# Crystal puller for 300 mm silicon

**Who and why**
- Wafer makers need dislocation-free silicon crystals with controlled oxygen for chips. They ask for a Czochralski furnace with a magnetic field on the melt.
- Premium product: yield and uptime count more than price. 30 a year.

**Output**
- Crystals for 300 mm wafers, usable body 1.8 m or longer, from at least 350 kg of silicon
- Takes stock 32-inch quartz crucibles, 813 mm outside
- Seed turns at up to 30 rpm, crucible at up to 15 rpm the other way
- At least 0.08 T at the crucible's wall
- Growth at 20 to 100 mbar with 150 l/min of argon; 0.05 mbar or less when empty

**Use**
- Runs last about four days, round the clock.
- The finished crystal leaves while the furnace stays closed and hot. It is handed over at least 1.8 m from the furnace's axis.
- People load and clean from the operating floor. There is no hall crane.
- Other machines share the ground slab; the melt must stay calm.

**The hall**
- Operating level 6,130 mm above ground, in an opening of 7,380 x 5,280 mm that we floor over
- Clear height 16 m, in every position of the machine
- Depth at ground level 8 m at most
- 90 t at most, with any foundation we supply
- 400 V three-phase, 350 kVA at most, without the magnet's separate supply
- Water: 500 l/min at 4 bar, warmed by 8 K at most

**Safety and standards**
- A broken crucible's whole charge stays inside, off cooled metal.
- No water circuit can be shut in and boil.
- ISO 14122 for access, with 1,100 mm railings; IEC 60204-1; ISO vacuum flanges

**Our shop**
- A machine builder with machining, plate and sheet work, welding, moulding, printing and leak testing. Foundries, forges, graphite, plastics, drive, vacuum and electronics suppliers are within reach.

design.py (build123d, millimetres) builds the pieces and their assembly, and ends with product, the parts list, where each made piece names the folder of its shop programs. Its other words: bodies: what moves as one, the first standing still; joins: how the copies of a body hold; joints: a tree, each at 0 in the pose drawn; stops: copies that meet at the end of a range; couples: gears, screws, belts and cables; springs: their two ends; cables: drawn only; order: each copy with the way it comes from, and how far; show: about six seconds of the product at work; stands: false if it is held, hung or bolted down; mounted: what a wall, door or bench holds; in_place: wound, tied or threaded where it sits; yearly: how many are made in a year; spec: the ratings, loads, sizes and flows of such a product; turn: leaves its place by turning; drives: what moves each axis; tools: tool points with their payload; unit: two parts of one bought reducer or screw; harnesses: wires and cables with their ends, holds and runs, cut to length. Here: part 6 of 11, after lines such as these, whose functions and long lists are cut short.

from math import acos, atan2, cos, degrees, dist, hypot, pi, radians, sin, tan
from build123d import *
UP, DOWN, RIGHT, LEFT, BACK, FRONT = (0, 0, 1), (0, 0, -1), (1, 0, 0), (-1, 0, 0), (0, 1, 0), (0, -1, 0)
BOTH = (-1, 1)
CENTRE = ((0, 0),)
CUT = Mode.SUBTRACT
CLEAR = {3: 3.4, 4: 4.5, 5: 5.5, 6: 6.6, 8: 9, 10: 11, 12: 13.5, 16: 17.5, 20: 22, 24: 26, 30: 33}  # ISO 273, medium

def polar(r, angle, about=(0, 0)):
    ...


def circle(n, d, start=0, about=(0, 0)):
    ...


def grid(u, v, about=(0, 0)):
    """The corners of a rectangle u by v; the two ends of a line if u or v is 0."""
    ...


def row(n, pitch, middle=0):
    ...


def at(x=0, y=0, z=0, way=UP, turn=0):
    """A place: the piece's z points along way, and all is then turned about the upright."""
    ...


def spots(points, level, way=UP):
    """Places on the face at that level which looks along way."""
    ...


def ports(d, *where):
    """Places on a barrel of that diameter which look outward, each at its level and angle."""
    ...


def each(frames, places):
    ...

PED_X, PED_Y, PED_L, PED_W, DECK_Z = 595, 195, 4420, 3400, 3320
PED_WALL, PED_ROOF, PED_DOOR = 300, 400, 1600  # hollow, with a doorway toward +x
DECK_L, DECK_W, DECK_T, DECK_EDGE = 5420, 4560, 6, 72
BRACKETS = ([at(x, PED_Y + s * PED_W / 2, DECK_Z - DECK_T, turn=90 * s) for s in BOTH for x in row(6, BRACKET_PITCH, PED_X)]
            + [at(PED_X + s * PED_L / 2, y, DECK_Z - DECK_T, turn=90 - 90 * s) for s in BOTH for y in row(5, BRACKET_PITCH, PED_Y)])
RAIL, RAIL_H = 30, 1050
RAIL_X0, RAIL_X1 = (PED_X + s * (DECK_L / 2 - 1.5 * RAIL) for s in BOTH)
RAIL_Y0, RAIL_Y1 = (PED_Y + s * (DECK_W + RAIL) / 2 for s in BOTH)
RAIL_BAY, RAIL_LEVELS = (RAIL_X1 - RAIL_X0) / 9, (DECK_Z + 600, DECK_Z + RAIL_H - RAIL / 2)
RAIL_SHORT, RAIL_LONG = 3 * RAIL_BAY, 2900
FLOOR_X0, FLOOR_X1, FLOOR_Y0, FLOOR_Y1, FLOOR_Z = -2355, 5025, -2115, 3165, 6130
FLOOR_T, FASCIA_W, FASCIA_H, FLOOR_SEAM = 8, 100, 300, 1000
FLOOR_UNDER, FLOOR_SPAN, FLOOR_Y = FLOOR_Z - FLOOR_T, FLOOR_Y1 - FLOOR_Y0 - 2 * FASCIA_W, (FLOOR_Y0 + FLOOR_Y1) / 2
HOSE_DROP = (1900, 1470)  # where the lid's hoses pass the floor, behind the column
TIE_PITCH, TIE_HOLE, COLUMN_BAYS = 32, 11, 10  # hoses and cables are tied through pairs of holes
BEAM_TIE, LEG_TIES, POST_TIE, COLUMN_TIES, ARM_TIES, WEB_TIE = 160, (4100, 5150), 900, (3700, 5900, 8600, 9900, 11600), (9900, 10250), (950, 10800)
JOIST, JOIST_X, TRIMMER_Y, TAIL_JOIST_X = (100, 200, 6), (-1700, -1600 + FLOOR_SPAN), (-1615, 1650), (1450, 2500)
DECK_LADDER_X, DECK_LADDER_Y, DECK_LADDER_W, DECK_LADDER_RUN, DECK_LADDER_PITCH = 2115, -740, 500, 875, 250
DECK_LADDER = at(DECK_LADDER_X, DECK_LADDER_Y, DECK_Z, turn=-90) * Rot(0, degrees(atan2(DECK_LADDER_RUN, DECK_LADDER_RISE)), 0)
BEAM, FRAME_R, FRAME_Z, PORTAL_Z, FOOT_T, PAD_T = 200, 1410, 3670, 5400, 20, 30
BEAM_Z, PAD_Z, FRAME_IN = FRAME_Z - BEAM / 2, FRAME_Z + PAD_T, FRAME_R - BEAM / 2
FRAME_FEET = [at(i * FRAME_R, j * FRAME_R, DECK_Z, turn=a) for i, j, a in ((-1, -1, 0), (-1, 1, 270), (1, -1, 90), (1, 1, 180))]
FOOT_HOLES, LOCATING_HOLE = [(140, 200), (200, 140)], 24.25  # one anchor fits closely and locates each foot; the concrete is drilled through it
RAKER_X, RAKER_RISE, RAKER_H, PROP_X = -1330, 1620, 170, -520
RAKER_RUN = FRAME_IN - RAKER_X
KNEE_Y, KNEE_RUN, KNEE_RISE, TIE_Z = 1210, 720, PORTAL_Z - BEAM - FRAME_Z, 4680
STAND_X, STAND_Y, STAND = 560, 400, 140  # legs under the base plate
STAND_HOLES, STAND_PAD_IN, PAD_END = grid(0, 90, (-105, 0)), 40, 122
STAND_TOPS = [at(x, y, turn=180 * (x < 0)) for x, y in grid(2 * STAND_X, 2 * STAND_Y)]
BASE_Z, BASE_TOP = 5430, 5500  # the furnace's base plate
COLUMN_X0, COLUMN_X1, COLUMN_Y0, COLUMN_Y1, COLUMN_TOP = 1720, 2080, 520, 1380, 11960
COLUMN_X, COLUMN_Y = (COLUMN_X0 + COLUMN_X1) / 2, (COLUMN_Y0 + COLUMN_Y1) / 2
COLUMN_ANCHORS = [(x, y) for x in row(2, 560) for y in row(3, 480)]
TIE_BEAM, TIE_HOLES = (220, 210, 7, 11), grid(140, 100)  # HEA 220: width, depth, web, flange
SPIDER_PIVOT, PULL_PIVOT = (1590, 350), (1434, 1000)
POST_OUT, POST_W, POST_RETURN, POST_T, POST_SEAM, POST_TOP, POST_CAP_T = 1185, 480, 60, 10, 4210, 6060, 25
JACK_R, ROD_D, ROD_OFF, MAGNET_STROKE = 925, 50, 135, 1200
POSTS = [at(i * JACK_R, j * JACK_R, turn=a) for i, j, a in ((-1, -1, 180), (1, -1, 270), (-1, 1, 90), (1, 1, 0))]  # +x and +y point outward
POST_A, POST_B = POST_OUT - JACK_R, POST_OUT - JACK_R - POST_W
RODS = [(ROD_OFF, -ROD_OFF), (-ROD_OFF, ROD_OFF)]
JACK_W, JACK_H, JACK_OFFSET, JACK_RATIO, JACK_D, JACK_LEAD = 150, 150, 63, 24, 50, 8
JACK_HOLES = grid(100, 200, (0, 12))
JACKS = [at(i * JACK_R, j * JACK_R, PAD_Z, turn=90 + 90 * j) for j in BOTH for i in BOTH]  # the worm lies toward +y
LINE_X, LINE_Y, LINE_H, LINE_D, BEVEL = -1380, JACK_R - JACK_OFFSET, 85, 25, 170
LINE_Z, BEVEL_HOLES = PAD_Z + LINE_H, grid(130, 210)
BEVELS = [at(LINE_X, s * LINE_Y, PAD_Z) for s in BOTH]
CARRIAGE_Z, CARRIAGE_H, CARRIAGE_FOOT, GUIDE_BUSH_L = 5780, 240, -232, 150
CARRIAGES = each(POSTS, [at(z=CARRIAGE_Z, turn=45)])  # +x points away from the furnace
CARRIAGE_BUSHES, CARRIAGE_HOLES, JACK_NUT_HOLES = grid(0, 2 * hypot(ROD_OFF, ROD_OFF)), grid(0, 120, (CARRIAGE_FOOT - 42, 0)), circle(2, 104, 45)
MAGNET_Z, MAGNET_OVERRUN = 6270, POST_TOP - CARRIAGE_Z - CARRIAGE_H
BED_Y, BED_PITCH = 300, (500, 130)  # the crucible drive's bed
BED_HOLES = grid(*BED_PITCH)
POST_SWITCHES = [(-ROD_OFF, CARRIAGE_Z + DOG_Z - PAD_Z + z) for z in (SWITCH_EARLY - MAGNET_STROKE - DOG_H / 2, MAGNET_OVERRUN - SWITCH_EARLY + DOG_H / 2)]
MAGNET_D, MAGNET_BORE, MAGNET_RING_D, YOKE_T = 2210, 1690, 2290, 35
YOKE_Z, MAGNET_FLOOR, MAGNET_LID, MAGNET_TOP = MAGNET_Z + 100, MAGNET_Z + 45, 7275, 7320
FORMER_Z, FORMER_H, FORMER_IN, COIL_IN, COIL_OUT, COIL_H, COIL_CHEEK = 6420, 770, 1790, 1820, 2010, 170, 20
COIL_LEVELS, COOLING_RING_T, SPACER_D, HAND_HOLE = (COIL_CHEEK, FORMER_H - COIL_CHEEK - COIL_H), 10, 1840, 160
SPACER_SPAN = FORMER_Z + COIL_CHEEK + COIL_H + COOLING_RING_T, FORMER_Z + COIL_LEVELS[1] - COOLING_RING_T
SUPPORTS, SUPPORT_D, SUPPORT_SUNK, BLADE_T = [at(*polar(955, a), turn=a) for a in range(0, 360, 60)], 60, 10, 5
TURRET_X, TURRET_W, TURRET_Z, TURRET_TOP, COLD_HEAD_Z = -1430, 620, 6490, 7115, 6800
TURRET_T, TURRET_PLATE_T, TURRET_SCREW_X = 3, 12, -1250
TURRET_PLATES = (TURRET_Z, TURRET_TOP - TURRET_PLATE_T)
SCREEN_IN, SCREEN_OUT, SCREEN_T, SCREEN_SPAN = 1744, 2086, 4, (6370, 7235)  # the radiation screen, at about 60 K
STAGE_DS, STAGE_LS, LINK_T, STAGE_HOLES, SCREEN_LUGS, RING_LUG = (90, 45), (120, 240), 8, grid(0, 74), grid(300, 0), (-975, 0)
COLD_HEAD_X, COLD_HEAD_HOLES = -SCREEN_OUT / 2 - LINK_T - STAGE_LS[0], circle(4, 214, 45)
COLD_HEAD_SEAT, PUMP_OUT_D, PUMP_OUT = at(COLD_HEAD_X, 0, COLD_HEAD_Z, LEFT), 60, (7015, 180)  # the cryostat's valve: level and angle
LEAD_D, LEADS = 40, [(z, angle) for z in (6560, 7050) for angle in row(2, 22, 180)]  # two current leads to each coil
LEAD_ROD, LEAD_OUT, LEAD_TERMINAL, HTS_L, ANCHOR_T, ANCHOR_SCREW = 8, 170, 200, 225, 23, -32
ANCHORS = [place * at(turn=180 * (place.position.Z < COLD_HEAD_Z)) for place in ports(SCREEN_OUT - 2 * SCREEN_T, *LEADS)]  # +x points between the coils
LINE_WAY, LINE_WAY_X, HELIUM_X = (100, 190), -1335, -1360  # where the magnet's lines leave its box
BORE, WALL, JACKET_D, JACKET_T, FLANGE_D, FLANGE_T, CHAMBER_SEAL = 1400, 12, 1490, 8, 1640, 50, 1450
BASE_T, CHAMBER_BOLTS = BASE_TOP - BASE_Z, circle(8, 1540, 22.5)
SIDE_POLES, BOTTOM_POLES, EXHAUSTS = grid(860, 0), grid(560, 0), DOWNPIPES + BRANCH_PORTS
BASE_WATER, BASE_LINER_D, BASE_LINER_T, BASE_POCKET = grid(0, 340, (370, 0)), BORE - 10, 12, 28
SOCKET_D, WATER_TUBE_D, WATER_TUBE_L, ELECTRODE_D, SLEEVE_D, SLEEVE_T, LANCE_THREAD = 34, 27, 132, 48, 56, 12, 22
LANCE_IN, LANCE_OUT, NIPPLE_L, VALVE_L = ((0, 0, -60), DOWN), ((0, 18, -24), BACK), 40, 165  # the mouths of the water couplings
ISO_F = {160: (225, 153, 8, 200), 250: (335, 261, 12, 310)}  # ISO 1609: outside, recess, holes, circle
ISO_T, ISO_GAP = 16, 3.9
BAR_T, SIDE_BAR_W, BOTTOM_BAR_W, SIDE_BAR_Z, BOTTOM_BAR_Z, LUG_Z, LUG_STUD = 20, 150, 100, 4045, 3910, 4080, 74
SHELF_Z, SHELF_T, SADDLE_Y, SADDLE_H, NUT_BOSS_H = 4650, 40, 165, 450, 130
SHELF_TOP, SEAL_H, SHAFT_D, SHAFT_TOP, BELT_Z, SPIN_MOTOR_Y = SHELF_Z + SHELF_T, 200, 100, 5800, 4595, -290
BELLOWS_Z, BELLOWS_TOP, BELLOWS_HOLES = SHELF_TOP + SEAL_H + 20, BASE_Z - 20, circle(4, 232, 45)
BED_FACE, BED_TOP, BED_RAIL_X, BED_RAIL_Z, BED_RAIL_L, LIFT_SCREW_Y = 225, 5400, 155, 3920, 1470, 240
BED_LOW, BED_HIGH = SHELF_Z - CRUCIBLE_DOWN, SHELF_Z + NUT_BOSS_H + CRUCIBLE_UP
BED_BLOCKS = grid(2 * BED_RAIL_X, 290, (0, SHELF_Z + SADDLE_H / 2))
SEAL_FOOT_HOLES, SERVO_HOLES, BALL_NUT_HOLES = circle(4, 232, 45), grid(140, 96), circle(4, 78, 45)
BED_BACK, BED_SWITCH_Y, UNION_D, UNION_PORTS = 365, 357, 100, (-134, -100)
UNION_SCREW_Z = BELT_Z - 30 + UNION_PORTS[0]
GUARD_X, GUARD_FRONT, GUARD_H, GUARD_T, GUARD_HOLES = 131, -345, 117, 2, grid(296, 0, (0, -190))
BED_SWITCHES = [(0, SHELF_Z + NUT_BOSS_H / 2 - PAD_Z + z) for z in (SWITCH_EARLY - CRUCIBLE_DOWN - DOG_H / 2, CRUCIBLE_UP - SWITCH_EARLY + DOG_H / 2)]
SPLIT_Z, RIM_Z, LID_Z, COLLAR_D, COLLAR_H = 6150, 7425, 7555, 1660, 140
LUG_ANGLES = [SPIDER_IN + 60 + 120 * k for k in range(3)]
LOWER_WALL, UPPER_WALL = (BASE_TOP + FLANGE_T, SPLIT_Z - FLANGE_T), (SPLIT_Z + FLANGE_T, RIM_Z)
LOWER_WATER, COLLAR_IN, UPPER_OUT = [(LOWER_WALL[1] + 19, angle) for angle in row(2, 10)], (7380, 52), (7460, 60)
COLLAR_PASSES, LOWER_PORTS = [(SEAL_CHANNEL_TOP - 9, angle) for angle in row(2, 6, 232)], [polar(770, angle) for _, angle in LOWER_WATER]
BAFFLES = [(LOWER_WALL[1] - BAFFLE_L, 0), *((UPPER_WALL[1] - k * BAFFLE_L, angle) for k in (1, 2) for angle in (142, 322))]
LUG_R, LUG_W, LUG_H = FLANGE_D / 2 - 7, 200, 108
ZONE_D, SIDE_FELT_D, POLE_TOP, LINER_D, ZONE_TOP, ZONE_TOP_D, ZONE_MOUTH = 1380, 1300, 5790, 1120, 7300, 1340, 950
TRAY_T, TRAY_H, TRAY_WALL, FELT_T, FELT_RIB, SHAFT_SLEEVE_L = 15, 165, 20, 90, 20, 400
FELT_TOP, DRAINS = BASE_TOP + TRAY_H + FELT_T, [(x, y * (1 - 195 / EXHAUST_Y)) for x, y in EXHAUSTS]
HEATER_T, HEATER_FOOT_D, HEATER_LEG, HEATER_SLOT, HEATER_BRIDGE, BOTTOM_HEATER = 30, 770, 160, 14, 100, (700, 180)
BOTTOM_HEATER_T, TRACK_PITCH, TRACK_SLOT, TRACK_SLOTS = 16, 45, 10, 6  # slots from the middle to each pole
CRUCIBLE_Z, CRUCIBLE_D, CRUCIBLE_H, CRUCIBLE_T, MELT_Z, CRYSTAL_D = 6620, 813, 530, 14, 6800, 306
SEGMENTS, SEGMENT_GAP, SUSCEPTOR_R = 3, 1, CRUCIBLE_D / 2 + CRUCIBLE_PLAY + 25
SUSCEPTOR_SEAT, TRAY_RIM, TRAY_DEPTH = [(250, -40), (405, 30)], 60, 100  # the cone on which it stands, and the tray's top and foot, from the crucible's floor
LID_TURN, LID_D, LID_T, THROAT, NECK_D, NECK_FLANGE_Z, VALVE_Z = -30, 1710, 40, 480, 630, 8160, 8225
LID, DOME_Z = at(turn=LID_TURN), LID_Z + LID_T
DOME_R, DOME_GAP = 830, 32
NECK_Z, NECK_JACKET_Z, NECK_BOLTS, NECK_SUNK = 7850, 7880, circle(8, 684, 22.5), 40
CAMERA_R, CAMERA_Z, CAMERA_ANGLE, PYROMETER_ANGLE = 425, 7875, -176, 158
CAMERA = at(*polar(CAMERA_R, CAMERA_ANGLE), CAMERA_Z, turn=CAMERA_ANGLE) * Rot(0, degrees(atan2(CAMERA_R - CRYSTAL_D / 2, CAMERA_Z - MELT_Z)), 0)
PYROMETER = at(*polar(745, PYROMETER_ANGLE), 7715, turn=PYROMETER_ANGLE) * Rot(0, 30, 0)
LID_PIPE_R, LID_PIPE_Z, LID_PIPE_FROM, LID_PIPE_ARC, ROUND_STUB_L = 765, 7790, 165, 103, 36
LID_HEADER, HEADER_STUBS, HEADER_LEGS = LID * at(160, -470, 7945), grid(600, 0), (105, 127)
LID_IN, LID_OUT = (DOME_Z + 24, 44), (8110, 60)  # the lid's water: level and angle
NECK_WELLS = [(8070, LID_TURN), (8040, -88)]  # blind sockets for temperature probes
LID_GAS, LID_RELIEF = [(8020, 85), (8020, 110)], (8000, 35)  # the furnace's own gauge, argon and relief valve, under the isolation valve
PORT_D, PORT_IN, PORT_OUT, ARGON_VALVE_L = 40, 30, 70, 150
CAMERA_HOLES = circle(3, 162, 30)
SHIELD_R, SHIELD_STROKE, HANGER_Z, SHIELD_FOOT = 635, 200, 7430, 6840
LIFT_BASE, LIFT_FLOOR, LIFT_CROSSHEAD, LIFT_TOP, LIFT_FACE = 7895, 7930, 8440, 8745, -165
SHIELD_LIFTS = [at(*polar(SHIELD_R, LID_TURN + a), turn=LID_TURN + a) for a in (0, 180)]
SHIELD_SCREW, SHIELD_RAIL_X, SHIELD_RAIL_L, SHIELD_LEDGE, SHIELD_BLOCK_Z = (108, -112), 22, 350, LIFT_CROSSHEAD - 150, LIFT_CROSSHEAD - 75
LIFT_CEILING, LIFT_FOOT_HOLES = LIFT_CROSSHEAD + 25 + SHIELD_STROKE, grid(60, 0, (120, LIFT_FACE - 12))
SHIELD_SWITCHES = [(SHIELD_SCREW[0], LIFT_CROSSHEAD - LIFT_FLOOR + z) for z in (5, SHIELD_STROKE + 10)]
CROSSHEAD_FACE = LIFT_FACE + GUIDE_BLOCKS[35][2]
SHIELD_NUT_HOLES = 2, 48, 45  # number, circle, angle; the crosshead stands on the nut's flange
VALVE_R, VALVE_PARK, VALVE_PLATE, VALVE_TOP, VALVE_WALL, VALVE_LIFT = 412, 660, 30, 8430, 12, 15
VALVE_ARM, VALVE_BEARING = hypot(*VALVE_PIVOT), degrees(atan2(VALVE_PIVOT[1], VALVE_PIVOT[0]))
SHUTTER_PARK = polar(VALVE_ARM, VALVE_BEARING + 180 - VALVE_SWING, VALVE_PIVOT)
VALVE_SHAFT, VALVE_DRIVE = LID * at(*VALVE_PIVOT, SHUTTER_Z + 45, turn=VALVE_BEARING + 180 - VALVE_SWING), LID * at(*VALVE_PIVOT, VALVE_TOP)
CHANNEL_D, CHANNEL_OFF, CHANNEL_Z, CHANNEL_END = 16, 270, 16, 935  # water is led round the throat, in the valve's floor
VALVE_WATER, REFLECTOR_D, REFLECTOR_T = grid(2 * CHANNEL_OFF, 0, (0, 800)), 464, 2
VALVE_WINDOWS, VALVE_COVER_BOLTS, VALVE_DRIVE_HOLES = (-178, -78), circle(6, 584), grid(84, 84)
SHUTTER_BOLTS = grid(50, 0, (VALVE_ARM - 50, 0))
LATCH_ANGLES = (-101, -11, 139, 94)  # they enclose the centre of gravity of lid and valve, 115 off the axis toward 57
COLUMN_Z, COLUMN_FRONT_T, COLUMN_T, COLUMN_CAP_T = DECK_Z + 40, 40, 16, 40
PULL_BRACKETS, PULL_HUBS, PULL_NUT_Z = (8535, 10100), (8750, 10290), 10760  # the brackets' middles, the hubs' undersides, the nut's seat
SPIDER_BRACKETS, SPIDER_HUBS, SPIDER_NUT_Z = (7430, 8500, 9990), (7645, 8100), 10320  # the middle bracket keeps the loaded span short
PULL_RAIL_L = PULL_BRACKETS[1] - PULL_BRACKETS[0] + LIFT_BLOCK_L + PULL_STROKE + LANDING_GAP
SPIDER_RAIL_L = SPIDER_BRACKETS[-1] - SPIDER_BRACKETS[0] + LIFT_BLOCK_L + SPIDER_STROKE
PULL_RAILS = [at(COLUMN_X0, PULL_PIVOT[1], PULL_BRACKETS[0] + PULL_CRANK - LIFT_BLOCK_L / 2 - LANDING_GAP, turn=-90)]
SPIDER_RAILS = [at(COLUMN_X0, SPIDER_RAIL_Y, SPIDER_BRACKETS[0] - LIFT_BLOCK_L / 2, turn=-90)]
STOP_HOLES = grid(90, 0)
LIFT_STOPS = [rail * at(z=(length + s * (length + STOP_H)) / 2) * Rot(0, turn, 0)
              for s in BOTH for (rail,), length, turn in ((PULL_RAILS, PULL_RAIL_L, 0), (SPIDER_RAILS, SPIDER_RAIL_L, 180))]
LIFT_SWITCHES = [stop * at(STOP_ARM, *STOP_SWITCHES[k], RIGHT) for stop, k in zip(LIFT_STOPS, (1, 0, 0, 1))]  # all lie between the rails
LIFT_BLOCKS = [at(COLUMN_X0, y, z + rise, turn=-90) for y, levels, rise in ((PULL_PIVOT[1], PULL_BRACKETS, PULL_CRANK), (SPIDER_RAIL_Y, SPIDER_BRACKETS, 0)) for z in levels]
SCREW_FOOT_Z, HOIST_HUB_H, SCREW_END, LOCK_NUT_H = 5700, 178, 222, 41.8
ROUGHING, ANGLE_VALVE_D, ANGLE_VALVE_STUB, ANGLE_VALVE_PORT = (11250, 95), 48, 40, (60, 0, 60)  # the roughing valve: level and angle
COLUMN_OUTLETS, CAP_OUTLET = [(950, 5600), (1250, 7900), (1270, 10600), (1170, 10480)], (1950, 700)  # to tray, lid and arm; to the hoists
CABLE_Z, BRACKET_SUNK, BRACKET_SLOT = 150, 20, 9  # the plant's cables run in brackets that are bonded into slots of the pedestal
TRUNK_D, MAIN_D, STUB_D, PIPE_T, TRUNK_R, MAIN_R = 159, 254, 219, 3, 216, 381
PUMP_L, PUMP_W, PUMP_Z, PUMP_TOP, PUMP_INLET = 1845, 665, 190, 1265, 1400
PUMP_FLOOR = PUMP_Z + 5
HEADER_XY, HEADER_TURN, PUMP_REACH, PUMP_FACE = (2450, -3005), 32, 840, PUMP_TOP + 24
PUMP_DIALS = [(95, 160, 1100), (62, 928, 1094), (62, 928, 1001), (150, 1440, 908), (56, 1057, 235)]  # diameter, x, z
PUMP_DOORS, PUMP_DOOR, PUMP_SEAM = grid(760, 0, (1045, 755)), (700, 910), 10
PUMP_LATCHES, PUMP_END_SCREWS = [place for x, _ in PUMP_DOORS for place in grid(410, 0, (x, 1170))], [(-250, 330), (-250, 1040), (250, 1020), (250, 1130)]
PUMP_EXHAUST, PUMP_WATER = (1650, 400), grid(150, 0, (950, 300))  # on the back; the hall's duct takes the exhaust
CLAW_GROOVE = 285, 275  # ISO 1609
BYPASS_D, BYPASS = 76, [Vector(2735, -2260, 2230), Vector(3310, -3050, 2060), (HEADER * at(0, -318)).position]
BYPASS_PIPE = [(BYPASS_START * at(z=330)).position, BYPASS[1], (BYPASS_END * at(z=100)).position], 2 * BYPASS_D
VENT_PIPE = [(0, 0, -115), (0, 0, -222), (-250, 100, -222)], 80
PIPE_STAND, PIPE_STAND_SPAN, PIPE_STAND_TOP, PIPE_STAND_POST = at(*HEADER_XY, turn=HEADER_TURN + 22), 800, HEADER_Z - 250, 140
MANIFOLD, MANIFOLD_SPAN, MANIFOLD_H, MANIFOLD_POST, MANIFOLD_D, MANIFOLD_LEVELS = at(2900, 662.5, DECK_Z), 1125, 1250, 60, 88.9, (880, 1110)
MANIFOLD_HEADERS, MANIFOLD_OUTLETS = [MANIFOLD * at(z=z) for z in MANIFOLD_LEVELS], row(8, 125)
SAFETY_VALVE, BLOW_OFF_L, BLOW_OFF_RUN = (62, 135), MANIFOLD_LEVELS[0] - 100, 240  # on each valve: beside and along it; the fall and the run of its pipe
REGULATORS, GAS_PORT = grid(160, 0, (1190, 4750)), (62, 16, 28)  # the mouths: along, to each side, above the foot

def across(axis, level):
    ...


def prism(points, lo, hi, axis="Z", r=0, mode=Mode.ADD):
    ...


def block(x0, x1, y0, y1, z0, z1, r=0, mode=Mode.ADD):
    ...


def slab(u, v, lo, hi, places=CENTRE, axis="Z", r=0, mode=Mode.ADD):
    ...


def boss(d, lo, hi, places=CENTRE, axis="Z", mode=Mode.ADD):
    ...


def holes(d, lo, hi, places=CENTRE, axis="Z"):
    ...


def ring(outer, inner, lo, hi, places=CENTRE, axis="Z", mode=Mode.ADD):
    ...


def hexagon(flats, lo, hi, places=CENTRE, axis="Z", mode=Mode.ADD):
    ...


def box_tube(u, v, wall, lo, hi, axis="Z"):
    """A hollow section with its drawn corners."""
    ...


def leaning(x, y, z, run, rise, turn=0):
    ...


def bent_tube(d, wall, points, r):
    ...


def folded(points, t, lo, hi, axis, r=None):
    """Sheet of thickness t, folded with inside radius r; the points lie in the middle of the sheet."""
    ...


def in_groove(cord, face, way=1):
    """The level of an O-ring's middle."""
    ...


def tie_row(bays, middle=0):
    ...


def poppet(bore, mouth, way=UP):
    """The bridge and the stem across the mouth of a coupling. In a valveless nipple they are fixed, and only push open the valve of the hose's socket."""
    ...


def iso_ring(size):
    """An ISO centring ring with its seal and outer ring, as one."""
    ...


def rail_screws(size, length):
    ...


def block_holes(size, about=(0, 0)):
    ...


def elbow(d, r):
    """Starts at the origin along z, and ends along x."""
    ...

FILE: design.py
def make_claw_clamp():
    with BuildPart() as p:
        block(130, 165, -14, 14, -24, 24)
        block(130, 145, -14, 14, -12 - ISO_GAP / 2, 12 + ISO_GAP / 2, mode=CUT)
        hexagon(16, -32, -24, [(155, 0)])
    return p.part


def make_pump_ring():
    return iso_ring(250)


def make_pump_elbow():
    return elbow(MAIN_D, MAIN_R)


def pump_fittings(mode):
    """What stands out through the pump's cover: inlet, gauges, switches, latches, screws and sockets."""
    boss(ISO_F[250][0] + 10, PUMP_TOP - 40, PUMP_TOP + 1, [(PUMP_INLET, 0)], mode=mode)
    for d, x, z in PUMP_DIALS:
        boss(d, -PUMP_W / 2 - 10, 40 - PUMP_W / 2, [(x, z)], "Y", mode)
    boss(20, -PUMP_W / 2 - 3, 40 - PUMP_W / 2, PUMP_LATCHES, "Y", mode)
    boss(18, -3, 40, PUMP_END_SCREWS, "X", mode)
    slab(85, 85, -PUMP_W / 2 - 6, 40 - PUMP_W / 2, [(170, 443)], "Y", 8, mode)
    slab(210, 235, -6, 40, [(0, 515)], "X", 8, mode)
    boss(55, PUMP_W / 2 - 40, PUMP_W / 2 + 30, [PUMP_EXHAUST], "Y", mode)
    boss(30, PUMP_W / 2 - 40, PUMP_W / 2 + 30, PUMP_WATER, "Y", mode)


def make_pump_cover():
    with BuildPart() as p:
        block(0, PUMP_L, -PUMP_W / 2, PUMP_W / 2, PUMP_Z, PUMP_TOP, 10)
        block(12, PUMP_L - 12, 12 - PUMP_W / 2, PUMP_W / 2 - 12, PUMP_Z, PUMP_TOP - 12, mode=CUT)
        for side in BOTH:
            with BuildSketch(across("Y", side * PUMP_W / 2)) as seams:
                with Locations(*PUMP_DOORS):
                    Rectangle(*PUMP_DOOR)
                    Rectangle(*[size - 2 * PUMP_SEAM for size in PUMP_DOOR], mode=CUT)
            extrude(seams.sketch, 8, both=True, mode=CUT)
        slab(190, 130, 0, 8, [(0, 1050)], "X", mode=CUT)
        boss(36, PUMP_TOP, PUMP_TOP + 70, [(130, 230)])
        pump_fittings(CUT)
    return p.part


def make_pump():
    inlet = (PUMP_INLET, 0)
    with BuildPart() as p:
        block(12, PUMP_L - 12, 12 - PUMP_W / 2, PUMP_W / 2 - 12, PUMP_FLOOR, PUMP_TOP - 12)
        pump_fittings(Mode.ADD)
        boss(MAIN_D, PUMP_TOP, PUMP_FACE, [inlet])
        boss(290, PUMP_FACE - 12, PUMP_FACE, [inlet])  # ISO-K250
        ring(*CLAW_GROOVE, PUMP_FACE - 12, PUMP_FACE - 10, [inlet], mode=CUT)
        holes(240, PUMP_TOP - 200, PUMP_FACE, [inlet])
        holes(41.2, PUMP_W / 2 - 100, PUMP_W / 2 + 30, [PUMP_EXHAUST], "Y")
        holes(ISO_F[250][1], PUMP_FACE - 4.5, PUMP_FACE, [inlet])
        for x, y in grid(1390, PUMP_W - 130, (1010, 0)):
            boss(130, y - 24, y + 24, [(x, 68)], "Y")
            prism([(x - 18, 55), (x + 18, 55), (x + 5, PUMP_Z + 5), (x - 85, PUMP_Z + 5)], y - 32, y + 32, "Y")
        boss(18, 0, PUMP_Z + 5, grid(PUMP_L - 80, PUMP_W - 60, (PUMP_L / 2, 0)))
        boss(56, 0, 12, grid(PUMP_L - 80, PUMP_W - 60, (PUMP_L / 2, 0)))
    return p.part


def make_bypass_valve():
    with BuildPart() as p:
        boss(BYPASS_D, -20, 330)
        boss(130, 130, 150)
        boss(110, 150, 270)
        boss(130, 270, 290)
        holes(BYPASS_D - 6, -20, 330)
    return p.part


def make_bypass_pipe():
    with BuildPart() as p:
        bent_tube(BYPASS_D, PIPE_T, *BYPASS_PIPE)
    return p.part


def make_vent_pipe():
    with BuildPart() as p:
        bent_tube(40, 2, *VENT_PIPE)
    return p.part


def make_angle_valve():
    with BuildPart() as p:
        boss(ANGLE_VALVE_D, -ANGLE_VALVE_STUB, 20)
        boss(80, 20, 100)
        boss(50, 100, 160)
        boss(28, 0, ANGLE_VALVE_PORT[0], [ANGLE_VALVE_PORT[1:]], "X")
        holes(40, -ANGLE_VALVE_STUB, 0)
        holes(36, 0, 75)
        holes(24, 0, ANGLE_VALVE_PORT[0], [ANGLE_VALVE_PORT[1:]], "X")
    return p.part


def make_pipe_saddle():
    with BuildPart() as p:
        folded([(-90, 60), (-90, 246), (90, 246), (90, 60)], 8, -50, 50, "X", 15)
        holes(MAIN_D, -200, 200, axis="Y")
        holes(CLEAR[8], 200, 250, grid(0, 120))
    return p.part


def make_gauge_box():
    with BuildPart() as p:
        block(-130, 70, -230, 230, 0, 250, 12)
        holes(8, 0, 22, grid(0, 120))
        boss(60, -290, -230, [(-30, 170)], "Y")
    return p.part


def make_pipe_stand_post():
    with BuildPart() as p:
        box_tube(PIPE_STAND_POST, PIPE_STAND_POST, 5, 0, PIPE_STAND_TOP)
        holes(TIE_HOLE, -PIPE_STAND_POST, 0, [(y, POST_TIE) for y in tie_row(1)] + [(0, CABLE_Z + z) for z in tie_row(1)], "X")
        holes(TIE_HOLE, 0, PIPE_STAND_POST, [(y, z) for y in tie_row(1) for z in (POST_TIE / 2, POST_TIE)], "X")
    return p.part


def make_pipe_stand_beam():
    half = (PIPE_STAND_SPAN - PIPE_STAND_POST) / 2
    with BuildPart() as p:
        box_tube(100, 140, 5, -half, half, "Y")
    return p.part


def make_pipe_stand_plate():
    """Takes the pumps' isolators."""
    with BuildPart() as p:
        block(-4, 0, -130, 130, -330, 0)
    return p.part


# ---- Water manifold


def make_manifold_post():
    with BuildPart() as p:
        box_tube(100, MANIFOLD_POST, 4, 0, MANIFOLD_H - FOOT_T)
    return p.part


def make_manifold_header():
    """One for the supply, one for the return. The posts close its ends."""
    half = (MANIFOLD_SPAN - MANIFOLD_POST) / 2
    with BuildPart() as p:
        ring(MANIFOLD_D, MANIFOLD_D - 8, -half, half, axis="Y")
        holes(34, -MANIFOLD_D, 0, [(y, 0) for y in MANIFOLD_OUTLETS], "X")
        holes(60, 0, MANIFOLD_D, axis="X")
    return p.part


def make_water_valve():
    """No circuit can be shut in: a safety valve sits on the furnace's side of the ball, passes the steam of 100 kW, and blows off under the manifold.
    Each coupling shuts only toward the manifold, so a jacket that is uncoupled stands open.
    """
    y, z = SAFETY_VALVE
    with BuildPart() as p:
        boss(34, 0, 40)
        hexagon(50, 40, 115)
        boss(25, 115, VALVE_L)
        boss(16, 0, 50, [(0, 78)], "X")
        block(44, 50, -10, 10, 68, 190)
        boss(22, 0, y, [(0, z)], "Y")
        boss(40, -20, 20, [SAFETY_VALVE], "X")
        boss(30, 20, 40, [SAFETY_VALVE], "X")
        bent_tube(27, 1.5, [(-15, y, z), (-45, y, z), (-BLOW_OFF_L, y, z - BLOW_OFF_RUN)], 60)
        holes(19, 0, VALVE_L)
        holes(17, 0, y, [(0, z)], "Y")
        poppet(19, (0, 0, VALVE_L))
    return p.part


def make_gas_regulator():
    """Its inlet looks toward +x, its two outlets toward -x."""
    reach, aside, level = GAS_PORT
    outlets = grid(2 * aside, 0, (0, level))
    with BuildPart() as p:
        boss(16, -14, 0)
        slab(64, 64, 0, 2 * level, r=6)
        boss(44, 2 * level, 100)
        boss(56, 100, 128)
        boss(50, 32, 56, [(0, level)], "Y")
        boss(24, 0, reach, [(0, level)], "X")
        boss(18, -reach, 0, outlets, "X")
        holes(44, level - 8, level + 8)
        holes(12, 0, reach, [(0, level)], "X")
        holes(8, -reach, 0, outlets, "X")
    return p.part


# ---- Where each copy stands

PLACES = {
    # Pedestal, deck and floor
    "Pedestal": [at(PED_X, PED_Y)],
    "Deck bracket": BRACKETS,
    "Deck side plate": [at(PED_X, PED_Y + s * DECK_W / 2, DECK_Z, turn=90 * s) for s in BOTH],
    "Deck end plate": [at(PED_X + s * DECK_L / 2, PED_Y, DECK_Z, turn=90 - 90 * s) for s in BOTH],
    "Deck post": spots([*((x, RAIL_Y0) for x in row(4, RAIL_BAY, RAIL_X0 + RAIL_SHORT / 2) + row(6, RAIL_LONG / 5, RAIL_X1 - RAIL_LONG / 2)), *((x, RAIL_Y1) for x in row(10, RAIL_BAY, PED_X)), *((x, RAIL_Y0 + k * RAIL_BAY) for x in (RAIL_X0 - 2 * RAIL, RAIL_X1 + 2 * RAIL) for k in range(1, 7))], DECK_Z),
    "Deck short rail": [at(x, y, z) for x, y in [(RAIL_X0 + RAIL_SHORT / 2, RAIL_Y0 + RAIL), *((x, RAIL_Y1 - RAIL) for x in row(3, RAIL_SHORT, PED_X))] for z in RAIL_LEVELS],
    "Deck long rail": [at(RAIL_X1 - RAIL_LONG / 2, RAIL_Y0 + RAIL, z) for z in RAIL_LEVELS],
    "Deck end rail": [at(x, PED_Y, z, turn=90) for x in (RAIL_X0 - RAIL, RAIL_X1 + RAIL) for z in RAIL_LEVELS],
    "Floor side beam": [at((FLOOR_X0 + FLOOR_X1) / 2, FLOOR_Y + s * (FLOOR_SPAN + FASCIA_W) / 2, FLOOR_UNDER - FASCIA_H / 2, turn=90 + 90 * s) for s in BOTH],
    "Floor end beam": [at(x - s * FASCIA_W / 2, FLOOR_Y, FLOOR_UNDER - FASCIA_H / 2, turn=90 * s) for s, x in zip(BOTH, (FLOOR_X0, FLOOR_X1))],
    "Floor joist": [*(at(x, FLOOR_Y, FLOOR_UNDER - JOIST[1] / 2) for x in JOIST_X), *(at(sum(JOIST_X) / 2, y, FLOOR_UNDER - JOIST[1] / 2, turn=90) for y in TRIMMER_Y)],
    "Floor tail joist": [at(x, sum(TRIMMER_Y) / 2, FLOOR_UNDER - JOIST[1] / 2) for x in TAIL_JOIST_X],
    "Floor front plate": [at(z=FLOOR_UNDER)],
    "Floor back plate": [at(z=FLOOR_UNDER)],
    "Deck ladder stile": each([DECK_LADDER], spots(grid(0, DECK_LADDER_W), 0)),
    "Deck ladder rung": [DECK_LADDER * at(z=k * DECK_LADDER_PITCH - 100) for k in range(1, 11)],
    # Base frame and magnet lift
    "Frame foot plate": FRAME_FEET,
    "Frame anchor": each(FRAME_FEET, spots(FOOT_HOLES, FOOT_T)),
    "Frame foot": each(FRAME_FEET[:2], [at(z=FOOT_T)]),
    "Frame side beam": [at(0, s * FRAME_R, BEAM_Z, turn=-90) for s in BOTH],
    "Frame cross beam": [*(at(s * x, 0, BEAM_Z) for x in (FRAME_R, JACK_R + 60, STAND_X) for s in BOTH), at(z=BEAM_Z), at(FRAME_R, 0, PORTAL_Z - BEAM / 2)],
    "Portal post": each(FRAME_FEET[2:], [at(z=FOOT_T)]),
    "Frame tube cap": spots(grid(0, 2 * FRAME_R, (FRAME_R, 0)), PORTAL_Z),
    "Frame raker": [leaning(RAKER_X, s * FRAME_R, FRAME_Z, RAKER_RUN, RAKER_RISE) for s in BOTH],
    "Raker prop": spots(grid(0, 2 * FRAME_R, (PROP_X, 0)), FRAME_Z),
    "Portal brace": [leaning(FRAME_R, s * KNEE_Y, FRAME_Z, KNEE_RUN, KNEE_RISE, -90 * s) for s in BOTH],
    "Portal tie": [at(FRAME_R, s * FRAME_IN, TIE_Z, turn=-90 * s) for s in BOTH],
    "Cable tray": [at(FRAME_R, 0, PORTAL_Z)],
    "Column tie": [at(COLUMN_X0, COLUMN_Y, PORTAL_Z - BEAM / 2)],
    "Stand leg": spots(grid(2 * STAND_X, 2 * STAND_Y), FRAME_Z),
    "Stand pad": each(STAND_TOPS, [at(-STAND_PAD_IN, 0, BASE_Z - PAD_T, turn=-90)]),
    "Bed pad": [at(s * PAD_END, BED_Y, FRAME_Z, turn=s * 90) for s in BOTH],
    "Gearbox pad": [at(LINE_X, y, FRAME_Z) for y in row(3, LINE_Y)],
    "Jack pad": each(JACKS, [at(z=-PAD_T)]),
    "Lift post": each(POSTS, [at(z=PAD_Z)]),
    "Lift post cap": each(POSTS, [at(z=POST_TOP)]),
    "Jack top bush": each(POSTS, [at(z=POST_TOP)]),
    "Magnet guide rod": each(POSTS, spots(RODS, FRAME_Z + 10)),
    "Guide rod screw": each(POSTS, spots(RODS, POST_TOP + POST_CAP_T)),
    "Jack case": JACKS,
    "Jack worm": each(JACKS, [at(0, JACK_OFFSET, LINE_H)]),
    "Jack screw": JACKS,
    "Jack nut": CARRIAGES,
    "Jack bolt": each(JACKS, spots(JACK_HOLES, 24)),
    "Jack nut screw": each(CARRIAGES, spots(JACK_NUT_HOLES, -20, DOWN)),
    "Magnet carriage": CARRIAGES,
    "Magnet guide bush": each(CARRIAGES, spots(CARRIAGE_BUSHES, CARRIAGE_H - GUIDE_BUSH_L)),

    "Magnet end switch": each([POSTS[3] * at(z=PAD_Z)], spots(POST_SWITCHES, POST_A, RIGHT)),
    "Corner gearbox case": BEVELS,
    "Corner gearbox input": [at(LINE_X, s * LINE_Y, LINE_Z, turn=90 + 90 * s) for s in BOTH],
    "Corner gearbox output": each(BEVELS, [at(z=LINE_H)]),
    "Magnet motor case": [at(LINE_X, 0, PAD_Z)],
    "Magnet motor shaft": [at(LINE_X, 0, LINE_Z)],
    "Cross line shaft": [at(LINE_X, -105, LINE_Z, FRONT), at(LINE_X, 105, LINE_Z, BACK)],
    "Short line shaft": spots(grid(2 * LINE_Y, 0, (0, LINE_Z)), LINE_X + 105, RIGHT),
    "Long line shaft": spots(grid(2 * LINE_Y, 0, (0, LINE_Z)), 80 - JACK_R, RIGHT),
    "Gearbox bolt": each([at(LINE_X, y, PAD_Z) for y in row(3, LINE_Y)], spots(BEVEL_HOLES, 16)),
    # Magnet
    "Magnet base ring": [at(z=MAGNET_Z)],
    "Magnet bolt": each(CARRIAGES, spots(CARRIAGE_HOLES, MAGNET_Z - CARRIAGE_Z - 25, DOWN)),
    "Magnet yoke": [at(z=YOKE_Z)],
    "Magnet bore tube": [at(z=MAGNET_FLOOR)],
    "Magnet top ring": [at(z=MAGNET_LID)],
    "Cold mass support": each(SUPPORTS, [at(z=MAGNET_FLOOR - SUPPORT_SUNK)]),
    "Coil former": [at(z=FORMER_Z), at(z=FORMER_Z + FORMER_H, way=DOWN)],
    "Magnet coil": [at(z=FORMER_Z + z) for z in COIL_LEVELS],
    "Coil cooling ring": [at(z=SPACER_SPAN[0] - COOLING_RING_T), at(z=SPACER_SPAN[1])],
    "Coil spacer": [at(z=SPACER_SPAN[0])],
    "Inner radiation screen": [at(z=SCREEN_SPAN[0])],
    "Outer radiation screen": [at(z=SCREEN_SPAN[0])],
    "Screen end ring": [at(z=SCREEN_SPAN[0] - SCREEN_T), at(z=SCREEN_SPAN[1])],
    "Superinsulation": [at(z=SCREEN_SPAN[0] - SCREEN_T)],
    "HTS lead": ANCHORS,
    "Lead anchor screw": each(ANCHORS, [at(ANCHOR_SCREW, 0, SCREEN_T)]),
    "Current lead": ports(MAGNET_D, *LEADS),
    "Cold head port": [COLD_HEAD_SEAT],
    "Cold head O-ring": [COLD_HEAD_SEAT * at(z=in_groove(5, 0))],
    "Cold head": [COLD_HEAD_SEAT],
    "Cold head screw": each([COLD_HEAD_SEAT], spots(COLD_HEAD_HOLES, 16)),
    "Screen link": [COLD_HEAD_SEAT * at(z=-STAGE_LS[0])],
    "Coil link": [at(z=COLD_HEAD_Z)],
    "Coil link screw": [at(*RING_LUG, SPACER_SPAN[0] + 2 * LINK_T), at(*RING_LUG, SPACER_SPAN[1] - 2 * LINK_T, DOWN)],
    "Screen link screw": spots([(0, COLD_HEAD_Z + z) for z, _ in SCREEN_LUGS], SCREEN_T - SCREEN_OUT / 2, RIGHT),
    "Stage screw": each([COLD_HEAD_SEAT], spots(STAGE_HOLES, -STAGE_LS[0] - LINK_T, DOWN) + spots(CENTRE, -STAGE_LS[1] - LINK_T, DOWN)),
    "Cryostat valve": ports(MAGNET_D, PUMP_OUT),
    "Magnet box": [at(z=TURRET_Z)],
    "Magnet box plate": [at(z=z) for z in TURRET_PLATES],
    "Magnet box hood": [at(z=TURRET_TOP)],
    "Magnet box screw": [at(TURRET_SCREW_X, way[1] * TURRET_W / 2, z + TURRET_PLATE_T / 2, way) for way in (FRONT, BACK) for z in TURRET_PLATES],
    "Magnet hose bracket": [at(-POST_OUT, 950, 5500, turn=-90)],
    "Box hose bracket": [at(LINE_WAY_X + 95, 0, TURRET_Z - 110, turn=-90)],
    # Base plate and crucible drive
    "Base plate": [at(z=BASE_Z)],
    "Base liner": [at(z=BASE_TOP - 12)],
    "Base water nipple": spots(BASE_WATER, BASE_Z, DOWN),
    "Stand bolt": each(STAND_TOPS, spots(STAND_HOLES, BASE_Z - PAD_T, DOWN)),
    "Electrode sleeve": spots(SIDE_POLES + BOTTOM_POLES, BASE_TOP) + spots(SIDE_POLES + BOTTOM_POLES, BASE_Z, DOWN),
    "Sleeve O-ring": spots(SIDE_POLES + BOTTOM_POLES, in_groove(4, BASE_TOP)),
    "Electrode O-ring": spots(SIDE_POLES + BOTTOM_POLES, in_groove(4, BASE_TOP + SLEEVE_T)),
    "Electrode": spots(SIDE_POLES + BOTTOM_POLES, BASE_TOP),
    "Electrode nut": spots(SIDE_POLES + BOTTOM_POLES, BASE_Z - SLEEVE_T, DOWN),
    "Water lance": spots(SIDE_POLES + BOTTOM_POLES, LUG_Z - LUG_STUD),
    "Crucible bed": [at(0, 0, PAD_Z)],
    "Bed bolt": each([at(0, BED_Y)], spots(BED_HOLES, PAD_Z + 28)),
    "Crucible end switch": each([at(z=PAD_Z)], spots(BED_SWITCHES, BED_SWITCH_Y, BACK)),
    "Crucible rail": spots(grid(2 * BED_RAIL_X, 0, (0, BED_FACE)), BED_RAIL_Z),
    "Crucible rail screw": each(spots(grid(2 * BED_RAIL_X, 0, (0, BED_FACE)), BED_RAIL_Z), rail_screws(45, BED_RAIL_L)),
    "Crucible rail block": [at(x, BED_FACE, z) for x, z in BED_BLOCKS],
    "Crucible carriage": [at(z=SHELF_Z)],
    "Crucible block screw": spots([hole for centre in BED_BLOCKS for hole in block_holes(45, centre)], SADDLE_Y - 28, FRONT),
    "Crucible ball screw": [at(0, LIFT_SCREW_Y, BED_LOW)],
    "Screw bearing outer ring": [at(0, LIFT_SCREW_Y, BED_LOW - 14)],
    "Screw bearing inner ring": [at(0, LIFT_SCREW_Y, BED_LOW - 14)],
    "Crucible ball nut": [at(0, LIFT_SCREW_Y, SHELF_Z + 30)],
    "Crucible nut screw": each([at(0, LIFT_SCREW_Y)], spots(BALL_NUT_HOLES, SHELF_Z + 16, DOWN)),
    "Crucible lift motor case": [at(0, LIFT_SCREW_Y, BED_HIGH + 40)],
    "Crucible lift motor shaft": [at(0, LIFT_SCREW_Y, BED_HIGH + 40)],
    "Crucible lift motor screw": each([at(0, LIFT_SCREW_Y)], spots(SERVO_HOLES, BED_HIGH + 55)),
    "Crucible seal housing": [at(z=SHELF_TOP)],
    "Crucible seal sleeve": [at(z=SHELF_TOP)],
    "Crucible seal screw": spots(SEAL_FOOT_HOLES, SHELF_TOP + 18),
    "Crucible shaft": [at(z=BELT_Z - 30)],
    "Crucible pulley": [at(z=BELT_Z)],
    "Crucible pulley set screw": [at(SHAFT_D / 2 + 32, 0, BELT_Z - 14, RIGHT)],
    "Crucible belt": [at(z=BELT_Z + 1, turn=-90)],
    "Crucible spin motor case": [at(0, SPIN_MOTOR_Y, SHELF_TOP)],
    "Crucible spin motor shaft": [at(0, SPIN_MOTOR_Y, SHELF_TOP)],
    "Crucible spin motor screw": each([at(0, SPIN_MOTOR_Y)], spots(SERVO_HOLES, SHELF_TOP + 15)),
    "Crucible motor pulley": [at(0, SPIN_MOTOR_Y, BELT_Z)],
    "Crucible pulley washer": [at(0, SPIN_MOTOR_Y, BELT_Z - 4, DOWN)],
    "Shaft end screw": [at(0, SPIN_MOTOR_Y, BELT_Z - 8, DOWN)],
    "Water union rotor": [at(z=BELT_Z - 30)],
    "Water union body": [at(z=BELT_Z - 30)],
    "Belt guard": [at(z=SHELF_Z)],
    "Belt guard screw": spots(GUARD_HOLES, SHELF_Z - GUARD_T, DOWN),
    "Union screw": [at(0, -UNION_D / 2 - GUARD_T, UNION_SCREW_Z, FRONT)],
    "Bellows flange": [at(z=BELLOWS_Z - 20), at(z=BASE_Z, way=DOWN)],
    "Bellows O-ring": [at(z=in_groove(5, BELLOWS_Z - 20, -1)), at(z=in_groove(5, BASE_Z))],
    "Crucible bellows": [at(z=BELLOWS_Z)],
    "Bellows top screw": spots(BELLOWS_HOLES, BELLOWS_TOP, DOWN),
    "Bellows foot screw": spots(BELLOWS_HOLES, BELLOWS_Z),
    # Chambers and hot zone
    "Water socket": ports(COLLAR_D, COLLAR_IN) + ports(2 * DOME_R, LID_IN),
    "Lower water nipple": spots(LOWER_PORTS, LOWER_WALL[1], DOWN),
    "Lower passage plug": ports(FLANGE_D - 2 * ROUND_STUB_L, *LOWER_WATER),
    "Jacket outlet tube": ports(JACKET_D - 2 * JACKET_T - 2, UPPER_OUT),
    "Jacket outlet socket": ports(JACKET_D - 2 * JACKET_T + 2 * WATER_TUBE_L + 18, UPPER_OUT),
    "Jacket baffle": [at(*polar(BORE / 2 + WALL, angle), z, turn=angle) for z, angle in BAFFLES],
    "Lower chamber foot flange": [at(z=BASE_TOP)],
    "Lower chamber wall": [at(z=LOWER_WALL[0])],
    "Lower chamber jacket": [at(z=LOWER_WALL[0])],
    "Lower chamber top flange": [at(z=LOWER_WALL[1])],
    "Chamber bolt": spots(CHAMBER_BOLTS, LOWER_WALL[0]),
    "Chamber O-ring": [at(z=in_groove(10, z)) for z in (BASE_TOP, SPLIT_Z, LID_Z)],
    "Upper chamber foot flange": [at(z=SPLIT_Z)],
    "Upper chamber wall": [at(z=UPPER_WALL[0])],
    "Upper chamber jacket": [at(z=UPPER_WALL[0])],
    "Upper chamber top flange": [at(z=RIM_Z)],
    "Passage plug": ports(FLANGE_D - 2 * ROUND_STUB_L, *COLLAR_PASSES),
    "Chamber water collar": [at(z=RIM_Z)],
    "Chamber lug": [at(*polar(LUG_R, angle), RIM_Z + 8, turn=angle) for angle in LUG_ANGLES],
    "Bottom insulation": [at(z=BASE_TOP + TRAY_H)],
    "Spill tray": [at(z=BASE_TOP)],
    "Heater post": spots(SIDE_POLES + BOTTOM_POLES, BASE_TOP + 32),
    "Side heater": [at(z=POLE_TOP)],
    "Bottom heater": [at(z=POLE_TOP)],
    "Heater bolt": spots(SIDE_POLES, POLE_TOP + HEATER_T) + spots(BOTTOM_POLES, POLE_TOP + BOTTOM_HEATER_T),
    "Hot zone liner": [at(z=FELT_TOP)],
    "Side insulation": [at(z=FELT_TOP)],
    "Hot zone top ring": [at(z=ZONE_TOP)],
    "Top insulation": [at(z=ZONE_TOP + 20, turn=PYROMETER_ANGLE)],
    "Shaft sleeve": [at(z=SHAFT_TOP - SHAFT_SLEEVE_L)],
    "Crucible rod": [at(z=SHAFT_TOP)],
    "Crucible tray": [at(z=CRUCIBLE_Z - TRAY_DEPTH)],
    "Susceptor": [at(z=CRUCIBLE_Z, turn=360 * k / SEGMENTS) for k in range(SEGMENTS)],
    "Quartz crucible": [at(z=CRUCIBLE_Z)],
    "Silicon melt": [at(z=CRUCIBLE_Z)],
    # Lid, shield lift and isolation valve
    "Lid flange": [at(z=LID_Z)],
    "Lid dome": [at(z=DOME_Z)],
    "Lid jacket": [at(z=DOME_Z)],
    "Lid neck": [at(z=NECK_Z)],
    "Lid neck jacket": [at(z=NECK_JACKET_Z)],
    "Neck water socket": ports(NECK_D, LID_OUT) + ports(NECK_D + 20, *NECK_WELLS),
    "Lid neck flange": [LID * at(z=NECK_FLANGE_Z)],
    "Neck bolt": each([LID], spots(NECK_BOLTS, NECK_FLANGE_Z + NECK_SUNK, DOWN)),
    "Throat O-ring": [at(z=in_groove(7, z)) for z in (VALVE_Z, VALVE_TOP)],
    "Camera port": [CAMERA],
    "Viewport frame": [*(at(*polar(VALVE_R + 12, a), (VALVE_Z + VALVE_TOP) / 2, RIGHT, a) for a in VALVE_WINDOWS), CAMERA * at(z=64)],
    "Viewport window": [*(at(*polar(VALVE_R + 12, a), (VALVE_Z + VALVE_TOP) / 2, RIGHT, a) for a in VALVE_WINDOWS), CAMERA * at(z=64)],
    "Diameter camera": [CAMERA * at(z=65)],
    "Camera screw": each([CAMERA], spots(CAMERA_HOLES, 75)),
    "Pyrometer port": [PYROMETER],
    "Pyrometer": [PYROMETER * at(z=PORT_OUT)],
    "Lid gas port": ports(THROAT + 2 * PORT_IN, *LID_GAS),
    "Furnace relief valve": ports(THROAT + 2 * YOKE_T, LID_RELIEF),
    "Furnace argon valve": ports(THROAT + 2 * (PORT_IN + PORT_OUT), LID_GAS[1]),
    "Furnace gauge": ports(THROAT + 2 * (PORT_IN + PORT_OUT), LID_GAS[0]),
    "Lid header": [LID_HEADER],
    "Lid header leg": [LID_HEADER * at(*stub, -length) for stub, length in zip(HEADER_STUBS, HEADER_LEGS)],
    "Lid feed pipe": [LID_HEADER],
    "Lid ring pipe": [at(z=LID_PIPE_Z, turn=LID_PIPE_FROM)],
    "Lid pipe stub": [at(*polar(LID_PIPE_R, a), LID_PIPE_Z - 6 - ROUND_STUB_L, turn=a) for a in row(3, LID_PIPE_ARC / 2 - 1, LID_PIPE_FROM + LID_PIPE_ARC / 2)],
    "Shield port": each(SHIELD_LIFTS, [at(z=LIFT_BASE)]),
    "Shield lift base": each(SHIELD_LIFTS, [at(z=LIFT_BASE)]),
    "Shield lift upright": each(SHIELD_LIFTS, [at(z=LIFT_FLOOR)]),
    "Upright screw": each(SHIELD_LIFTS, spots(LIFT_FOOT_HOLES, LIFT_BASE + 18, DOWN)),
    "Shield lift top plate": each(SHIELD_LIFTS, [at(z=LIFT_CEILING)]),
    "Shield screw bush": each(SHIELD_LIFTS, [at(*SHIELD_SCREW, LIFT_CEILING)]),
    "Top plate screw": each(SHIELD_LIFTS, spots(grid(110, 0, (75, LIFT_CEILING + 10)), LIFT_FACE - 25, FRONT)),
    "Shield rail": each(SHIELD_LIFTS, [at(SHIELD_RAIL_X, LIFT_FACE, SHIELD_LEDGE, turn=180)]),
    "Shield rail screw": each(SHIELD_LIFTS, each([at(SHIELD_RAIL_X, LIFT_FACE, SHIELD_LEDGE, turn=180)], rail_screws(35, SHIELD_RAIL_L))),
    "Shield rail block": each(SHIELD_LIFTS, [at(SHIELD_RAIL_X, LIFT_FACE, SHIELD_BLOCK_Z, turn=180)]),
    "Shield crosshead": each(SHIELD_LIFTS, [at(z=LIFT_CROSSHEAD)]),
    "Crosshead leg": each(SHIELD_LIFTS, [at(z=LIFT_CROSSHEAD)]),
    "Shield block screw": each(SHIELD_LIFTS, spots(block_holes(35, (SHIELD_RAIL_X, SHIELD_BLOCK_Z)), CROSSHEAD_FACE + 16, BACK)),
    "Shield motor case": each(SHIELD_LIFTS, [at(*SHIELD_SCREW, LIFT_FLOOR)]),
    "Shield ball screw": each(SHIELD_LIFTS, [at(*SHIELD_SCREW, LIFT_FLOOR)]),
    "Shield ball nut": each(SHIELD_LIFTS, [at(*SHIELD_SCREW, LIFT_CROSSHEAD)]),
    "Shield motor screw": each(SHIELD_LIFTS, spots(grid(66, 66, SHIELD_SCREW), LIFT_FLOOR + 10)),
    "Shield nut screw": each(SHIELD_LIFTS, spots(circle(*SHIELD_NUT_HOLES, SHIELD_SCREW), LIFT_CROSSHEAD - 10, DOWN)),
    "Shield bellows": each(SHIELD_LIFTS, [at(z=LIFT_FLOOR)]),
    "Shield end switch": each([SHIELD_LIFTS[1] * at(z=LIFT_FLOOR)], spots(SHIELD_SWITCHES, LIFT_FACE - 25, FRONT)),
    "Shield rod": each(SHIELD_LIFTS, [at(z=HANGER_Z + 20)]),
    "Shield hanger": [LID * at(z=HANGER_Z)],
    "Shield skirt": [at(z=HANGER_Z)],
    "Hanger bolt": each(SHIELD_LIFTS, [at(z=HANGER_Z, way=DOWN)]),
    "Heat shield": [at(z=SHIELD_FOOT)],
    "Shield insulation": [at(z=SHIELD_FOOT + 14)],
    "Shield cone": [at(z=SHIELD_FOOT + 40)],
    "Valve floor": [LID * at(z=VALVE_Z)],
    "Channel plug": each([LID * at(z=VALVE_Z + CHANNEL_Z)], [*spots(grid(2 * CHANNEL_OFF, 0), CHANNEL_END, BACK), at(CHANNEL_OFF + 12, -CHANNEL_OFF, -1, RIGHT)]),
    "Valve water nipple": each([LID], spots(VALVE_WATER, VALVE_Z, DOWN)),
    "Valve wall": [LID * at(z=VALVE_Z + VALVE_PLATE)],
    "Valve roof": [LID * at(z=VALVE_TOP)],
    "Valve hose bracket": [LID * at(VALVE_R, 150, 8245, turn=90)],
    "Locating block": [at(*polar(352, a), VALVE_TOP, turn=a) for a in LATCH_ANGLES],
    "Valve cover": [LID * at(*SHUTTER_PARK, VALVE_TOP)],
    "Valve cover O-ring": [LID * at(*SHUTTER_PARK, in_groove(7, VALVE_TOP, -1))],
    "Valve cover screw": each([LID * at(*SHUTTER_PARK)], spots(VALVE_COVER_BOLTS, VALVE_TOP + 20)),
    "Valve actuator case": [VALVE_DRIVE],
    "Valve piston": [VALVE_DRIVE],
    "Valve actuator O-ring": [VALVE_DRIVE * at(z=in_groove(4, 0))],
    "Valve shaft bush": [VALVE_DRIVE * at(z=-VALVE_PLATE)],
    "Valve shaft": [VALVE_SHAFT],
    "Valve actuator screw": each([VALVE_DRIVE], spots(VALVE_DRIVE_HOLES, 14)),
    "Shutter arm": [VALVE_SHAFT],
    "Shutter arm washer": [VALVE_SHAFT * at(way=DOWN)],
    "Shutter arm bolt": [VALVE_SHAFT * at(z=-4, way=DOWN)],
    "Shutter": [VALVE_SHAFT * at(VALVE_ARM, 0, -45)],
    "Shutter reflector": [VALVE_SHAFT * at(VALVE_ARM, 0, -45)],
    "Shutter O-ring": [VALVE_SHAFT * at(VALVE_ARM, 0, in_groove(7, -45, -1))],
    "Shutter bolt": each([VALVE_SHAFT], spots(SHUTTER_BOLTS, 20)),
    # Column and lifts
    "Column foot": [at(COLUMN_X, COLUMN_Y, DECK_Z)],
    "Column anchor": each([at(COLUMN_X, COLUMN_Y)], spots(COLUMN_ANCHORS, COLUMN_Z)),
    "Column front": [at(COLUMN_X0, COLUMN_Y, COLUMN_Z)],
    "Column side": [at(COLUMN_X0, y, COLUMN_Z) for y in (COLUMN_Y0, COLUMN_Y1 - COLUMN_T)],
    "Column back": [at(COLUMN_X1, COLUMN_Y, COLUMN_Z)],
    "Column diaphragm": [at(COLUMN_X0, COLUMN_Y, z) for z in row(3, 2700, 8000)],
    "Column cap": [at(COLUMN_X0, COLUMN_Y, COLUMN_TOP)],
    "Column gusset": [*(at(COLUMN_X0, y, COLUMN_TOP, turn=180) for y in row(2, 260, PULL_PIVOT[1])), at(COLUMN_X0 + 20, COLUMN_Y0, COLUMN_TOP, turn=-90)],
    "Lift stop": LIFT_STOPS,
    "Lift stop screw": each(LIFT_STOPS[:2], spots(STOP_HOLES, -50, FRONT)),
    "Lift end switch": LIFT_SWITCHES,
    "Column hose bracket": [at(1975, COLUMN_Y0, 7000), *(at(HOSE_DROP[0], COLUMN_Y1, z, turn=180) for z in (4900, 7000)), *(at(COLUMN_X0, COLUMN_OUTLETS[2][0], z, turn=-90) for z in (10160, 8020)),
                            at(HOSE_DROP[0], COLUMN_Y1, 7900, turn=180)],
    "Pedestal bracket": [*(at(x, PED_Y - PED_W / 2 + BRACKET_SUNK, CABLE_Z, RIGHT) for x in row(3, 750, 500)),
                         *(at(COLUMN_X, y, DECK_Z - PED_ROOF + BRACKET_SUNK, FRONT) for y in row(2, 1200))],
    "Frame hose bracket": [at(STAND_X + BEAM / 2, 0, BEAM_Z - 55, turn=90)],
    "Screw foot bracket": [at(*SPIDER_PIVOT, SCREW_FOOT_Z)],
    "Screw foot bush": [at(*SPIDER_PIVOT, SCREW_FOOT_Z)],
    "Column tie bolt": each([at(0, COLUMN_Y, PORTAL_Z - BEAM / 2)], spots(TIE_HOLES, COLUMN_X0 - TIE_BEAM[3], LEFT)),
    "Pull lift rail": PULL_RAILS,
    "Spider lift rail": SPIDER_RAILS,
    "Lift rail screw": each(PULL_RAILS, rail_screws(65, PULL_RAIL_L)) + each(SPIDER_RAILS, rail_screws(65, SPIDER_RAIL_L)),
    "Lift rail block": LIFT_BLOCKS,
    "Pull lift bracket": [at(*PULL_PIVOT, z) for z in PULL_BRACKETS],
    "Spider lift bracket": [at(*SPIDER_PIVOT, z) for z in SPIDER_BRACKETS],
